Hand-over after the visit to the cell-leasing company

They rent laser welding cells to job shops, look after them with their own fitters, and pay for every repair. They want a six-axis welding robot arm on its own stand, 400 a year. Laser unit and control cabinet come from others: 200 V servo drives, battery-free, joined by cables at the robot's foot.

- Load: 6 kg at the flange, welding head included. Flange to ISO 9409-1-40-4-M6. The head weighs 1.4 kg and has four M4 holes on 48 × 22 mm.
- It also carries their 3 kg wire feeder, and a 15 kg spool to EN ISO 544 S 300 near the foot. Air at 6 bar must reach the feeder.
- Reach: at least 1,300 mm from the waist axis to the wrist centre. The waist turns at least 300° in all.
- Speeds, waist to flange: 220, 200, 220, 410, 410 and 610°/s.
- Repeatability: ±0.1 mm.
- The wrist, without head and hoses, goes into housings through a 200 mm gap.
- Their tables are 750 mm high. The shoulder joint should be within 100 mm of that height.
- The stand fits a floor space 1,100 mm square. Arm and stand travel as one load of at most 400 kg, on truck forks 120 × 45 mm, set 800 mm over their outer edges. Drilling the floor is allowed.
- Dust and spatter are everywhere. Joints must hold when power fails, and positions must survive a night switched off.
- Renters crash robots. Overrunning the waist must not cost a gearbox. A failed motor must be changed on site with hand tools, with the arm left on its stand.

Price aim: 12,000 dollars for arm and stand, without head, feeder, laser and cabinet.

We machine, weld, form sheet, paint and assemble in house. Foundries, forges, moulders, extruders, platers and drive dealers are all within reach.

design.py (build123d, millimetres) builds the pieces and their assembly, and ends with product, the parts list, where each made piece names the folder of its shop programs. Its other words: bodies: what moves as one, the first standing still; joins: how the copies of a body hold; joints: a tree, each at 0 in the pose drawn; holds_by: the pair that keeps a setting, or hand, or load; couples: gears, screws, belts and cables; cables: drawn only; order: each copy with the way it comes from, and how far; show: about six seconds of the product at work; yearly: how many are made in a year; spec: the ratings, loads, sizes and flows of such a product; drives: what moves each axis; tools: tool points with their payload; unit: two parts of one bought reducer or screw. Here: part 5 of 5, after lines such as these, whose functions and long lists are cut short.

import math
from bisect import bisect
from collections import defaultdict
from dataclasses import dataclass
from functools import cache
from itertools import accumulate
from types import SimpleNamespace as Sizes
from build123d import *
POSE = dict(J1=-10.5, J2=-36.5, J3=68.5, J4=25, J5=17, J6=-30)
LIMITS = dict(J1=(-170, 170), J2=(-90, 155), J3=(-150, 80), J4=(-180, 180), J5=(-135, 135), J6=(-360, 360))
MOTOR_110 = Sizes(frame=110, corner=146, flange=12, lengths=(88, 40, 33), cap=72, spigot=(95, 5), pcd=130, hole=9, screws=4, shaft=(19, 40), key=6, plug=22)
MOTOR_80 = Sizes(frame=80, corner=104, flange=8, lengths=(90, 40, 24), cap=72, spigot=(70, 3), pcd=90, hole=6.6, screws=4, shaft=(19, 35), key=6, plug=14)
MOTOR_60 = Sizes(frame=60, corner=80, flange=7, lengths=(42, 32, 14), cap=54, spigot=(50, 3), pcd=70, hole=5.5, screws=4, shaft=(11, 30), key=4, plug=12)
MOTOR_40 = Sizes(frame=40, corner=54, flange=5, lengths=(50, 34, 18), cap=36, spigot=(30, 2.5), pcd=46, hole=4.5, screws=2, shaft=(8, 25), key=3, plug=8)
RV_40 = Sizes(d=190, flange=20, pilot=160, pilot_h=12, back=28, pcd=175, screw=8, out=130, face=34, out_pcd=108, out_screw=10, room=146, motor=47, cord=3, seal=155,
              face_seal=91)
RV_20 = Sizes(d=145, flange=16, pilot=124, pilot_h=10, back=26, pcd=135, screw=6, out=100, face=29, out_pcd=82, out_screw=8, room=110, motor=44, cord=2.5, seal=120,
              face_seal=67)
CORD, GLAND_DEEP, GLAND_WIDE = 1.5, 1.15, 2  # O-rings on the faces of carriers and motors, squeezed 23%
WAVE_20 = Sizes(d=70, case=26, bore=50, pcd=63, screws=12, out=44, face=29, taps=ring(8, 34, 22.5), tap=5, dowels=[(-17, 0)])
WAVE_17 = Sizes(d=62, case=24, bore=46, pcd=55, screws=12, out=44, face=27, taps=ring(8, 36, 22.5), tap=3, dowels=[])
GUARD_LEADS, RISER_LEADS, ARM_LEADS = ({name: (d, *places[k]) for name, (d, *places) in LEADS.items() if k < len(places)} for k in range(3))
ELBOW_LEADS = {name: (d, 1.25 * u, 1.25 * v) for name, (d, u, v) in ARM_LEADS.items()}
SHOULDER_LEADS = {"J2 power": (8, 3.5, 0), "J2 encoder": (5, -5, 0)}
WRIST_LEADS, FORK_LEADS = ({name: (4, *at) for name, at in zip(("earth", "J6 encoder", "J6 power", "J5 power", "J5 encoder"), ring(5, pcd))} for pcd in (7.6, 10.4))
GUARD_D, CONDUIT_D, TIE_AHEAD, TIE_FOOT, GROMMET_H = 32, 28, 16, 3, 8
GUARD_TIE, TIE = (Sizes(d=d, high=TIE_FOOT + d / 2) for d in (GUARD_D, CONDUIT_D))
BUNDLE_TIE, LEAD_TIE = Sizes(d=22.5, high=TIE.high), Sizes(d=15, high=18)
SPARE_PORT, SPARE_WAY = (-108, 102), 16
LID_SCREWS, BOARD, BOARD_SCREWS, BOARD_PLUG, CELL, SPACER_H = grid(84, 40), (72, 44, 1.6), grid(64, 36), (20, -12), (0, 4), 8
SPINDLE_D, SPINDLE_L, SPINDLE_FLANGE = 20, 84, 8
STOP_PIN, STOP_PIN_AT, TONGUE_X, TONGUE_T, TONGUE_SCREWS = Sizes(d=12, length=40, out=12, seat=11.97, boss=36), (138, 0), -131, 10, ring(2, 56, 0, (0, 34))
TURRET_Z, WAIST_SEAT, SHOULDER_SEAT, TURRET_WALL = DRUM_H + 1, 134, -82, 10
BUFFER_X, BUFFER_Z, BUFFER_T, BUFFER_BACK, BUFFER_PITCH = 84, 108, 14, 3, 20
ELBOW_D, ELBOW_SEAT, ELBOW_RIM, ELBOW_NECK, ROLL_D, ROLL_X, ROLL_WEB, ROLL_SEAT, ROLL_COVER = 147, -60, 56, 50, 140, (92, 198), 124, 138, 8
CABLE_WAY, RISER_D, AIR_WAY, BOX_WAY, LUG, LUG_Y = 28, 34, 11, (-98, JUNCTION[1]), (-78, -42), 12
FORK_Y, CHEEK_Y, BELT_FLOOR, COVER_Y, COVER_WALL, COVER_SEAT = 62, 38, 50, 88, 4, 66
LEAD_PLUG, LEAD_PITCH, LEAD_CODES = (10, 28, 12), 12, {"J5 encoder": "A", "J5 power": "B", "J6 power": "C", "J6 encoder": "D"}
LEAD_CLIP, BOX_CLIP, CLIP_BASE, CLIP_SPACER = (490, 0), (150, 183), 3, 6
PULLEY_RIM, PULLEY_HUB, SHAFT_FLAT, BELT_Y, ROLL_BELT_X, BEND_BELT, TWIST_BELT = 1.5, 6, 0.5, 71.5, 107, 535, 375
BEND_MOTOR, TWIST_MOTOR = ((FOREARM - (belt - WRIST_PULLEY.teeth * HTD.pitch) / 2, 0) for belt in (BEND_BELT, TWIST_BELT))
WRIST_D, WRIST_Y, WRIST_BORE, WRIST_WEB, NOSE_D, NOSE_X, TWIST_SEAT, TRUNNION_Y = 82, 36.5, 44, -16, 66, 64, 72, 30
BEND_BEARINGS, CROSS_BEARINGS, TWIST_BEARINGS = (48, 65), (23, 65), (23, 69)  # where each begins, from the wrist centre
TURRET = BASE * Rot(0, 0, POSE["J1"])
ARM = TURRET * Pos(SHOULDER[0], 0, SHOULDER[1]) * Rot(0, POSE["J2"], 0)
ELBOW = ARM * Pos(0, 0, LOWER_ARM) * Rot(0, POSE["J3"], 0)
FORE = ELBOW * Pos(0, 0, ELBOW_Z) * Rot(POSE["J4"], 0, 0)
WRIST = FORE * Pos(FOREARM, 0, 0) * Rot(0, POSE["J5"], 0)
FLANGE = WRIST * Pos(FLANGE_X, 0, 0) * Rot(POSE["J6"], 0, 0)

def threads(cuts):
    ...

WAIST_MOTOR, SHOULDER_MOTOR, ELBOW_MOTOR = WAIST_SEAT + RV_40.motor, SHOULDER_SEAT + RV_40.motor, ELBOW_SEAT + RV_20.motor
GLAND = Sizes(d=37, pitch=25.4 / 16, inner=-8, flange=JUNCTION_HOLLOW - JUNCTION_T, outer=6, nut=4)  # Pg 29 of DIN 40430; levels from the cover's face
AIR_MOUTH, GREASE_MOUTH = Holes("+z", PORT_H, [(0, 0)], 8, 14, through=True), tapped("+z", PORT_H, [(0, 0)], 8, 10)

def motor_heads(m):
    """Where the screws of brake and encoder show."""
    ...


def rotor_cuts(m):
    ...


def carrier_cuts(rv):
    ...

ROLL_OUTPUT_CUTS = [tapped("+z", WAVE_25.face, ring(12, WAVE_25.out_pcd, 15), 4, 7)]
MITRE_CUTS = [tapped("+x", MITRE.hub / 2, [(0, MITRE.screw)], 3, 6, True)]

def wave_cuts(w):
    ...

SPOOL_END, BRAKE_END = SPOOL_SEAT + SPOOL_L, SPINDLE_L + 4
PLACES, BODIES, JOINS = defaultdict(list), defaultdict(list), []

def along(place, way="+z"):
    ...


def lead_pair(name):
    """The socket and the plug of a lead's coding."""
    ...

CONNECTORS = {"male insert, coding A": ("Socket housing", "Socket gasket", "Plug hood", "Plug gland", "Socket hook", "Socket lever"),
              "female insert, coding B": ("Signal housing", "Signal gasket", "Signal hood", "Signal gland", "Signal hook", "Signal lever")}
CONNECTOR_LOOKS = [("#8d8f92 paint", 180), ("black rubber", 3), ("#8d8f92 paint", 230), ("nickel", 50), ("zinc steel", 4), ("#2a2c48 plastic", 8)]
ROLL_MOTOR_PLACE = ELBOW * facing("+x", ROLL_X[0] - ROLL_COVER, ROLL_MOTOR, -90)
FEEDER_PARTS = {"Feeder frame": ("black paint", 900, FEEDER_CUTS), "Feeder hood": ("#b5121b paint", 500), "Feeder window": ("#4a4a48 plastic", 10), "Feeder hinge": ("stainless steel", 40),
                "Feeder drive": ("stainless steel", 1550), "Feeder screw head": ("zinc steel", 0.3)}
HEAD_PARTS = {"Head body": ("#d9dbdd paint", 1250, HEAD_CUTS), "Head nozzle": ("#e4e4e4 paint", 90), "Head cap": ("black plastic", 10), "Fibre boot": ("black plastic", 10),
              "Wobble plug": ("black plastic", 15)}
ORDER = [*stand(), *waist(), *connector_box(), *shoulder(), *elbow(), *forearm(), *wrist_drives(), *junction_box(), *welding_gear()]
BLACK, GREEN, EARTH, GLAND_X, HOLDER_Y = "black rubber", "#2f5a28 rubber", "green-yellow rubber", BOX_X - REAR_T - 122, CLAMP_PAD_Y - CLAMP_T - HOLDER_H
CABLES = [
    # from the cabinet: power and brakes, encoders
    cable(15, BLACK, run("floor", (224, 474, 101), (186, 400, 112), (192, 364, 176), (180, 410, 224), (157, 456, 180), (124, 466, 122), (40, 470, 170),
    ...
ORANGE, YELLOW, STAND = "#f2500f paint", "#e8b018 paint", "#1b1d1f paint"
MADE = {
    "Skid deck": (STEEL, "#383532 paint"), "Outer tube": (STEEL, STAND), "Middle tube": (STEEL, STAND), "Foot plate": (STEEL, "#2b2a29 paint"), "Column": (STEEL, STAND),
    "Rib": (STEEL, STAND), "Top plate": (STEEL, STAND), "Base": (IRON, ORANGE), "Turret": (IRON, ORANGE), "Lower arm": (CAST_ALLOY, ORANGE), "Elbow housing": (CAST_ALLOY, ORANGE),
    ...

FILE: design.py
def bought(name, finish, grams, cuts=(), **more):
    return {"bought": name, "finish": finish, "grams": grams, **({"threads": threads(cuts)} if cuts else {}), **more}


def stud(d, pitch, length):
    return [{"male": True, "d": d, "pitch": pitch, "from": [0, 0, 0], "to": [0, 0, -length]}]


def standard(piece):
    kind, _, size = piece.rpartition(" ")
    norm = {"Set screw": "ISO4026", "Grease plug": "ISO4026", "Painted plug": "ISO4026", "Black plug": "ISO4026", "Dowel": "ISO2338", "Countersunk screw": "ISO10642",
            "Button screw": "ISO7380"}.get(kind, "ISO4762")
    return {"bought": f"{norm} {size}", "finish": {"Painted": ORANGE, "Black": "blackened steel"}.get(kind.split()[0], "zinc steel")}


def servo(m, rating, grams, frame="black paint"):
    name = f"AC servo motor 200 V {rating}, {m.frame} frame, with key, shaft seal, keyed plugs, 24 V spring brake and multi-turn absolute encoder"
    parts = (("stator", frame, 0.55, ()), ("brake", "black paint", 0.2, ()), ("encoder", "black plastic", 0.05, ()), ("rotor", "steel", 0.2, rotor_cuts(m)))
    heads = {f"Motor {m.frame} screw head": bought(name, "zinc steel", 0.25 if m is MOTOR_60 else 0.6)} if motor_heads(m) else {}
    return {f"Motor {m.frame} {part}": bought(name, finish, round(grams * share), cuts) for part, finish, share, cuts in parts} | heads


def cycloidal(rv, name, grams):
    parts = (("case", ORANGE, 0.36, ()), ("carrier", "steel", 0.62, carrier_cuts(rv)), ("input gear", "steel", 0.02, ()))
    return {f"Reducer {rv.d} {part}": bought(name, finish, round(grams * share), cuts) for part, finish, share, cuts in parts}


def strain_wave(joint, size, grams, cuts, driver):
    name = f"strain wave reducer, {size}, with crossed roller bearing"
    parts = (("reducer case", 0.6, ()), ("reducer output", 0.29, cuts), (driver, 0.11, ()))
    return {f"{joint} {part}": bought(name, "steel", round(grams * share), holes) for part, share, holes in parts}


def hinge(name, on, moves, frame, way, at=(0, 0, 0)):
    reach = {"range": [end - POSE[name] for end in LIMITS[name]]} if name in LIMITS else {}
    return {"name": name, "type": "hinge", "on": on, "moves": moves, "at": list((frame * Pos(*at)).position), "axis": along(frame, way), **reach}


def drive(joint, motor, number, rated, peak, speed, **more):
    return {"joint": joint, "by": [f"Motor {motor.frame} {part}-{number}" for part in ("stator", "rotor")], "rated": rated, "peak": peak, "speed": speed, "brake": True, **more}


def move(seconds, *angles):
    return {"move": {joint: angle - POSE[joint] for joint, angle in zip(POSE, angles)}, "seconds": seconds}


O_RINGS = [size for rv, m in ((RV_40, MOTOR_110), (RV_20, MOTOR_80)) for size in ((rv.seal, rv.cord), (rv.face_seal, CORD), (m.spigot[0], CORD))]
SPOOL_HUB, PUSH_IN = "spool hub for EN ISO 544 S 300, with drive pin, friction brake and hand nut", "push-in fitting M10 for 8 mm tube"
product = {
    "name": "Six-axis laser welding robot",
    "yearly": 400,
    "pieces": {
        **{name: {"folder": name.lower().replace(" ", "_"), "material": material, "finish": finish} for name, (material, finish) in MADE.items()},
        **{name: standard(name) for name in PLACES if "x" in name.split()[-1] and name[-1].isdigit()},
        **servo(MOTOR_110, "1.5 kW 4.8 N m 4500 rpm", 6200), **servo(MOTOR_80, "750 W 2.4 N m 4500 rpm", 3300),
        **servo(MOTOR_60, "200 W 0.64 N m 6000 rpm", 1200, "aluminium"), **servo(MOTOR_40, "100 W 0.32 N m 6000 rpm", 650),
        **cycloidal(RV_40, "cycloidal reducer, size 40, 121:1, with main bearings", 9300),
        **cycloidal(RV_20, "cycloidal reducer, size 20, 121:1, with main bearings", 4700),
        **strain_wave("Roll", "hollow, size 25, 50:1", 1900, ROLL_OUTPUT_CUTS, "reducer shaft"),
        **strain_wave("Bend", "flat, size 20, 80:1", 600, wave_cuts(WAVE_20), "wave generator"),
        **strain_wave("Twist", "flat, size 17, 50:1", 460, wave_cuts(WAVE_17), "wave generator"),
        **{f"Bearing {size} {which} ring": {"bought": f"BEARING {size}"} for size in (688, 6805) for which in ("inner", "outer")},
        **{f"O ring {d}": {"bought": f"ORING {d}x{cord}", "material": "rubber NBR"} for d, cord in O_RINGS},
        **{part: bought("four-roll filler feeder unit 24 V 60 W, 0.8 to 2 mm", *look) for part, look in FEEDER_PARTS.items()},
        **{part: bought("wobble laser welding head 2 kW with QBH fibre socket", *look) for part, look in HEAD_PARTS.items()},
        "Roll belt": bought("toothed belt HTD 375-5M-9", BLACK, 14, material="rubber CR"),
        "Bend belt": bought(f"toothed belt HTD {BEND_BELT}-5M-6", BLACK, 10, material="rubber CR"),
        "Twist belt": bought(f"toothed belt HTD {TWIST_BELT}-5M-6", BLACK, 7, material="rubber CR"),
        "Mitre gear": bought("hardened mitre gear, module 1, 20 teeth, bore 6", "steel", 16, MITRE_CUTS),
        "Circlip": bought("spiral retaining ring without lugs, 16x1, radial wall 1.65, for a DIN 472 groove", "blackened steel", 0.58, material="spring steel", flexible=True),
        "Lip seal": bought("shaft seal 110x125x8 with a painted steel case", ORANGE, 35, material="rubber NBR"),
        "Lifting eye": bought("eye bolt DIN 580 M10", "zinc steel", 110, threads=stud(10, 1.5, 17)),
        "Spacer": {"bought": f"STANDOFF M3x{SPACER_H}"},
        "Port nut": {"bought": "ISO4035 M12x1"},
        "Washer": {"bought": "ISO7089 M4"}, "Slot washer": bought("heavy washer DIN 7349 5.3x15x2", ORANGE, 2.4),
        "Air port": bought("bulkhead coupling plug M12x1 with push-on nipple for 8 mm tube", "brass", 32, threads=stud(12, 1, 20)),
        "Grease port": bought("bulkhead adapter M12x1, M8 female to push-on nipple for 8 mm tube", "brass", 36, threads=stud(12, 1, 20) + threads([GREASE_MOUTH])),
        "Tube nut": bought("union nut M12x1 for 8 mm tube", "brass", 8, threads=[{"male": False, "d": 12, "pitch": 1, "from": [0, 0, 0], "to": [0, 0, 8]}]),
        "Air inlet": bought("round push-in fitting M10 for 8 mm tube", "brass", 16, threads=stud(10, 1.5, 10)),
        "Air outlet": bought(PUSH_IN, "blackened steel", 20, threads=stud(10, 1.5, 10)), "Release collar": bought(PUSH_IN, "nickel", 3),
        "Grease outlet": bought("round push-in fitting M8 for 8 mm tube", "brass", 15, threads=stud(8, 1.25, 8)),
        "Port cap": bought("dust cap 13 mm", "white plastic", 2, material="TPE"), "Blanking plug": bought(f"blind grommet {SPARE_WAY} mm", BLACK, 4, material="rubber NBR"),
        "Stop pin": bought(f"hardened dowel pin ISO 8734 {STOP_PIN.d}x{STOP_PIN.length}, ground to m6", "steel", 35),
        "Key": bought("parallel key DIN 6885 A 2x2x6", "steel", 0.18), "Spacer ring": bought("bearing spacer ring 8x10x3", "steel", 0.67),
        "End washer": bought("countersunk shaft end washer 12x2 for M3", "steel", 1.5),
        "Spool brake": bought(SPOOL_HUB, "black plastic", 90),
        "Spool hub": bought(SPOOL_HUB, "black plastic", 160, threads=[{"male": False, "d": 40, "pitch": 3, "from": [0, 0, SPOOL_END], "to": [0, 0, SPOOL_END - 18]}]),
        "Spindle cap": bought(SPOOL_HUB, "black plastic", 35, threads=[{"male": True, "d": 40, "pitch": 3, "from": [0, 0, SPOOL_END], "to": [0, 0, SPOOL_END - 12]}]),
        "Buffer": bought(f"stop buffer 20 x 36 x {BUFFER_T}, polyurethane on a steel plate", "black plastic", 24),
        "Conduit holder": bought(f"conduit clamp {CONDUIT_D} mm, PA6", "black plastic", 20),
        "Cable clip": bought("P-clip 28 mm", "zinc steel", 28), "Sleeve clip": bought("P-clip 28 mm, rubber lined", "black paint", 28),
        **{name: bought(f"screw-mount cable tie 8 mm, PA66, closed to {t.d}", "black plastic", 3) for name, t in (("Guard tie", GUARD_TIE), ("Harness tie", TIE), ("Bundle tie", BUNDLE_TIE))},
        "Lead tie": bought("cable tie 8 mm on a screwed stand-off, PA66", "black plastic", 2),
        "Lead clamp": bought("lined band clamp 15 mm on a screwed stand-off", "stainless steel", 14),
        **{half: bought(f"sealed in-line plug and socket, latching, 6 poles {rating}, coding {code}", colour + " plastic", 3)
           for name, code in LEAD_CODES.items() for rating, colour in [("5 A 250 V", "black") if "power" in name else ("2 A 30 V", "#2f5a28")] for half in lead_pair(name)},
        "Lead clip": bought("screw-mount clip with ears for four in-line connectors, PA66", "white plastic", 6),
        "Box clip": bought("screw-mount clip for four in-line connectors, PA66", "white plastic", 5),
        "Clip spacer": bought(f"spacer sleeve 4.3x8x{CLIP_SPACER}", "aluminium", 0.6),
        "Harness gland": bought("split cable gland Pg 29, rear mounting, with a strain-relief insert for 11 leads", "black plastic", 16,
                                threads=[{"male": True, "d": GLAND.d, "pitch": GLAND.pitch, "from": [0, 0, GLAND.flange], "to": [0, 0, GLAND.outer]}]),
        "Gland nut": bought("lock nut Pg 29, PA6", "black plastic", 2, threads=[{"male": False, "d": GLAND.d, "pitch": GLAND.pitch, "from": [0, 0, 0], "to": [0, 0, GLAND.nut]}]),
        "Earth lug": bought("crimp ring terminal M4, 2.5 mm2", "tin", 1.8), "Lock washer": bought("toothed lock washer DIN 6797 A4.3", "zinc steel", 0.14),
        "Earth nut": {"bought": "ISO4032 M4"}, "Air grommet": bought(f"grommet {AIR_WAY} mm for 8 mm tube", BLACK, 0.5, material="rubber NBR"),
        **{name: bought(f"slit strain-relief grommet {d} mm for {len(leads)} leads", BLACK, 6, material="rubber NBR")
           for name, d, leads in (("Harness grommet", RISER_D, RISER_LEADS), ("Grommet", CABLE_WAY, SHOULDER_LEADS), ("Box grommet", RISER_D, ELBOW_LEADS),
                                  ("Wrist grommet", CABLE_WAY, FORK_LEADS))},
        **{part: bought(f"heavy-duty connector, size 10B, 42 poles 10 A 250 V and earth, {insert}, with bulkhead housing, levers, hood and gland", *look)
           for insert, parts in CONNECTORS.items() for part, look in zip(parts, CONNECTOR_LOOKS)},
    },
    "bodies": BODIES,
    "joins": JOINS,

    "joints": [
        hinge("J1", "base", "turret", TURRET, "+z", (0, 0, WAIST_SEAT - 10)), hinge("J2", "turret", "lower arm", ARM, "+y", (0, SHOULDER_SEAT - 10, 0)),
        hinge("J3", "lower arm", "elbow", ELBOW, "+y", (0, ELBOW_SEAT - 8, 0)), hinge("J4", "elbow", "forearm", FORE, "+x", (ROLL_SEAT + 22, 0, 0)),
        hinge("J5", "forearm", "wrist", WRIST, "+y"), hinge("J6", "wrist", "flange", WRIST, "+x", (TWIST_SEAT + 20, 0, 0)),
        hinge("J1 rotor", "turret", "J1 rotor", TURRET, "+z", (0, 0, WAIST_MOTOR)), hinge("J2 rotor", "turret", "J2 rotor", ARM, "+y", (0, SHOULDER_MOTOR, 0)),
        hinge("J3 rotor", "elbow", "J3 rotor", ELBOW, "+y", (0, ELBOW_MOTOR, 0)), hinge("J4 input", "elbow", "J4 input", FORE, "+x", (ROLL_SEAT, 0, 0)),
        hinge("J4 rotor", "elbow", "J4 rotor", ROLL_MOTOR_PLACE, "+z"), hinge("J5 input", "forearm", "J5 input", WRIST, "+y", (0, -BEND_BEARINGS[1], 0)),
        hinge("J5 rotor", "forearm", "J5 rotor", FORE, "+y", (BEND_MOTOR[0], -BELT_FLOOR, 0)), hinge("J6 input", "wrist", "J6 input", WRIST, "+x", (TWIST_BEARINGS[1], 0, 0)),
        hinge("J6 cross shaft", "wrist", "J6 cross shaft", WRIST, "+y", (0, CROSS_BEARINGS[1], 0)), hinge("J6 rotor", "forearm", "J6 rotor", FORE, "+y", (TWIST_MOTOR[0], BELT_FLOOR, 0)),
        {**hinge("spool", "base", "spool", PLACES["Spool hub"][0], "+z", (0, 0, SPINDLE_L / 2)), "holds_by": ["Spool brake-1", "Spool hub-1"]},
    ],
    "couples": [
        {"follows": "J1 rotor", "drive": "J1", "ratio": -121, "between": ["Reducer 190 input gear-1", "Reducer 190 carrier-1"], "unit": True},
        {"follows": "J2 rotor", "drive": "J2", "ratio": 121, "between": ["Reducer 190 input gear-2", "Reducer 190 carrier-2"], "unit": True},
        {"follows": "J3 rotor", "drive": "J3", "ratio": -121, "between": ["Reducer 145 input gear-1", "Reducer 145 carrier-1"], "unit": True},
        {"follows": "J4 input", "drive": "J4", "ratio": -50, "between": ["Roll reducer shaft-1", "Roll reducer output-1"], "unit": True},
        {"follows": "J4 rotor", "drive": "J4 input", "between": ["Motor pulley-1", "Roll pulley-1"], "belt": "Roll belt-1"},
        {"follows": "J5 input", "drive": "J5", "ratio": -80, "between": ["Bend wave generator-1", "Bend reducer output-1"], "unit": True},
        {"follows": "J5 rotor", "drive": "J5 input", "between": ["Wrist pulley-1", "Input pulley-1"], "belt": "Bend belt-1"},
        {"follows": "J6 input", "drive": "J6", "ratio": -50, "between": ["Twist wave generator-1", "Twist reducer output-1"], "unit": True},
        {"follows": "J6 cross shaft", "drive": "J6 input", "ratio": -1, "between": ["Mitre gear-2", "Mitre gear-1"]},
        {"follows": "J6 rotor", "drive": "J6 cross shaft", "between": ["Wrist pulley-2", "Input pulley-2"], "belt": "Twist belt-1"},
    ],
    # Each torque is the lesser of the reducer's rating and what the motor gives through it. The payload includes the head and its adapter, 1.8 kg:
    # stretched out, the arm asks about 405 N m of J2, or 425 with harness and sleeve: 3% over the reducer's rating for life, and 600 under its peak.
    # The controller keeps the head clear of fork, pedestal and skid.
    "drives": [drive("J1", MOTOR_110, 1, 412, 1029, 220), drive("J2", MOTOR_110, 2, 412, 1029, 200), drive("J3", MOTOR_80, 1, 167, 412, 220),
               drive("J4", MOTOR_60, 1, 34, 98, 410), drive("J5", MOTOR_40, 1, 18, 51, 410), drive("J6", MOTOR_40, 2, 11, 23, 610, **{"with": "J5"})],
    "tools": [{"on": "Tool flange-1", "at": list(FLANGE.position), "payload_kg": 6}],
    # Rails, all from the cabinet: three phases of 200 V from one servo driver a motor. Rated / peak, on the first connector's 10 A poles: J1 and J2 7 / 21 A on three
    # poles a phase, J3 4 / 12 A on two, J4 1.5 / 4.5 A and J5, J6 1 / 3 A on one; 24 V 3 A for the six brakes, each on its relay, on seven; 24 V 2.5 A for the feeder on two.
    # 5 V 1 A and a serial pair for each of the six encoders by the second connector; 3.6 V 0.2 mA from the battery board keeps their counts.
    # The main harness runs from the base to the plugs of J1 to J4, and for J5 and J6 to four coded connectors in the junction box.
    # The wrist's harness goes on from there to four more in the fork, which take the motors' own leads.
    # Each driver guards its motor against overload. The stop buttons, on cabinet and pendant, cut the drivers and let the brakes fall.
    # The head takes light, water, gas and 24 V with its earth from the laser unit, by the sleeve; while that is fitted, the controller keeps J4 and J6 within its slack.
    "cables": CABLES,
    "order": ORDER,
    "show": [move(1.6, -25, 20, 30, 0, -5, 0), move(2, 25, 20, 30, 0, -5, 0), move(1.6, 100, 0, 0, 90, 60, 90), move(1.8, -75, 10, 20, -95, -60, -90), move(1.4, *POSE.values())],
    # It is shipped and set up standing free on its skid; before it runs at speed, the skid is anchored through the eight holes in its outer tubes.
    "spec": {"grams": 350000, "volts": 200, "watts": 4150, "mates": [["Tool flange-1", "PCD 40"]],
             "loads": [{"on": "Tool flange-1", "newtons": 60, "way": [0, 0, -1]}, {"on": "Spool spindle-1", "newtons": 150, "way": [0, 0, -1]}],
             "flows": [{"of": "air", "bar": 6, "bore": 5, **{end: list((PLACES[piece][-1] * Pos(0, 0, 20)).position) for end, piece in (("in", "Air port"), ("out", "Air outlet"))}}]},
}
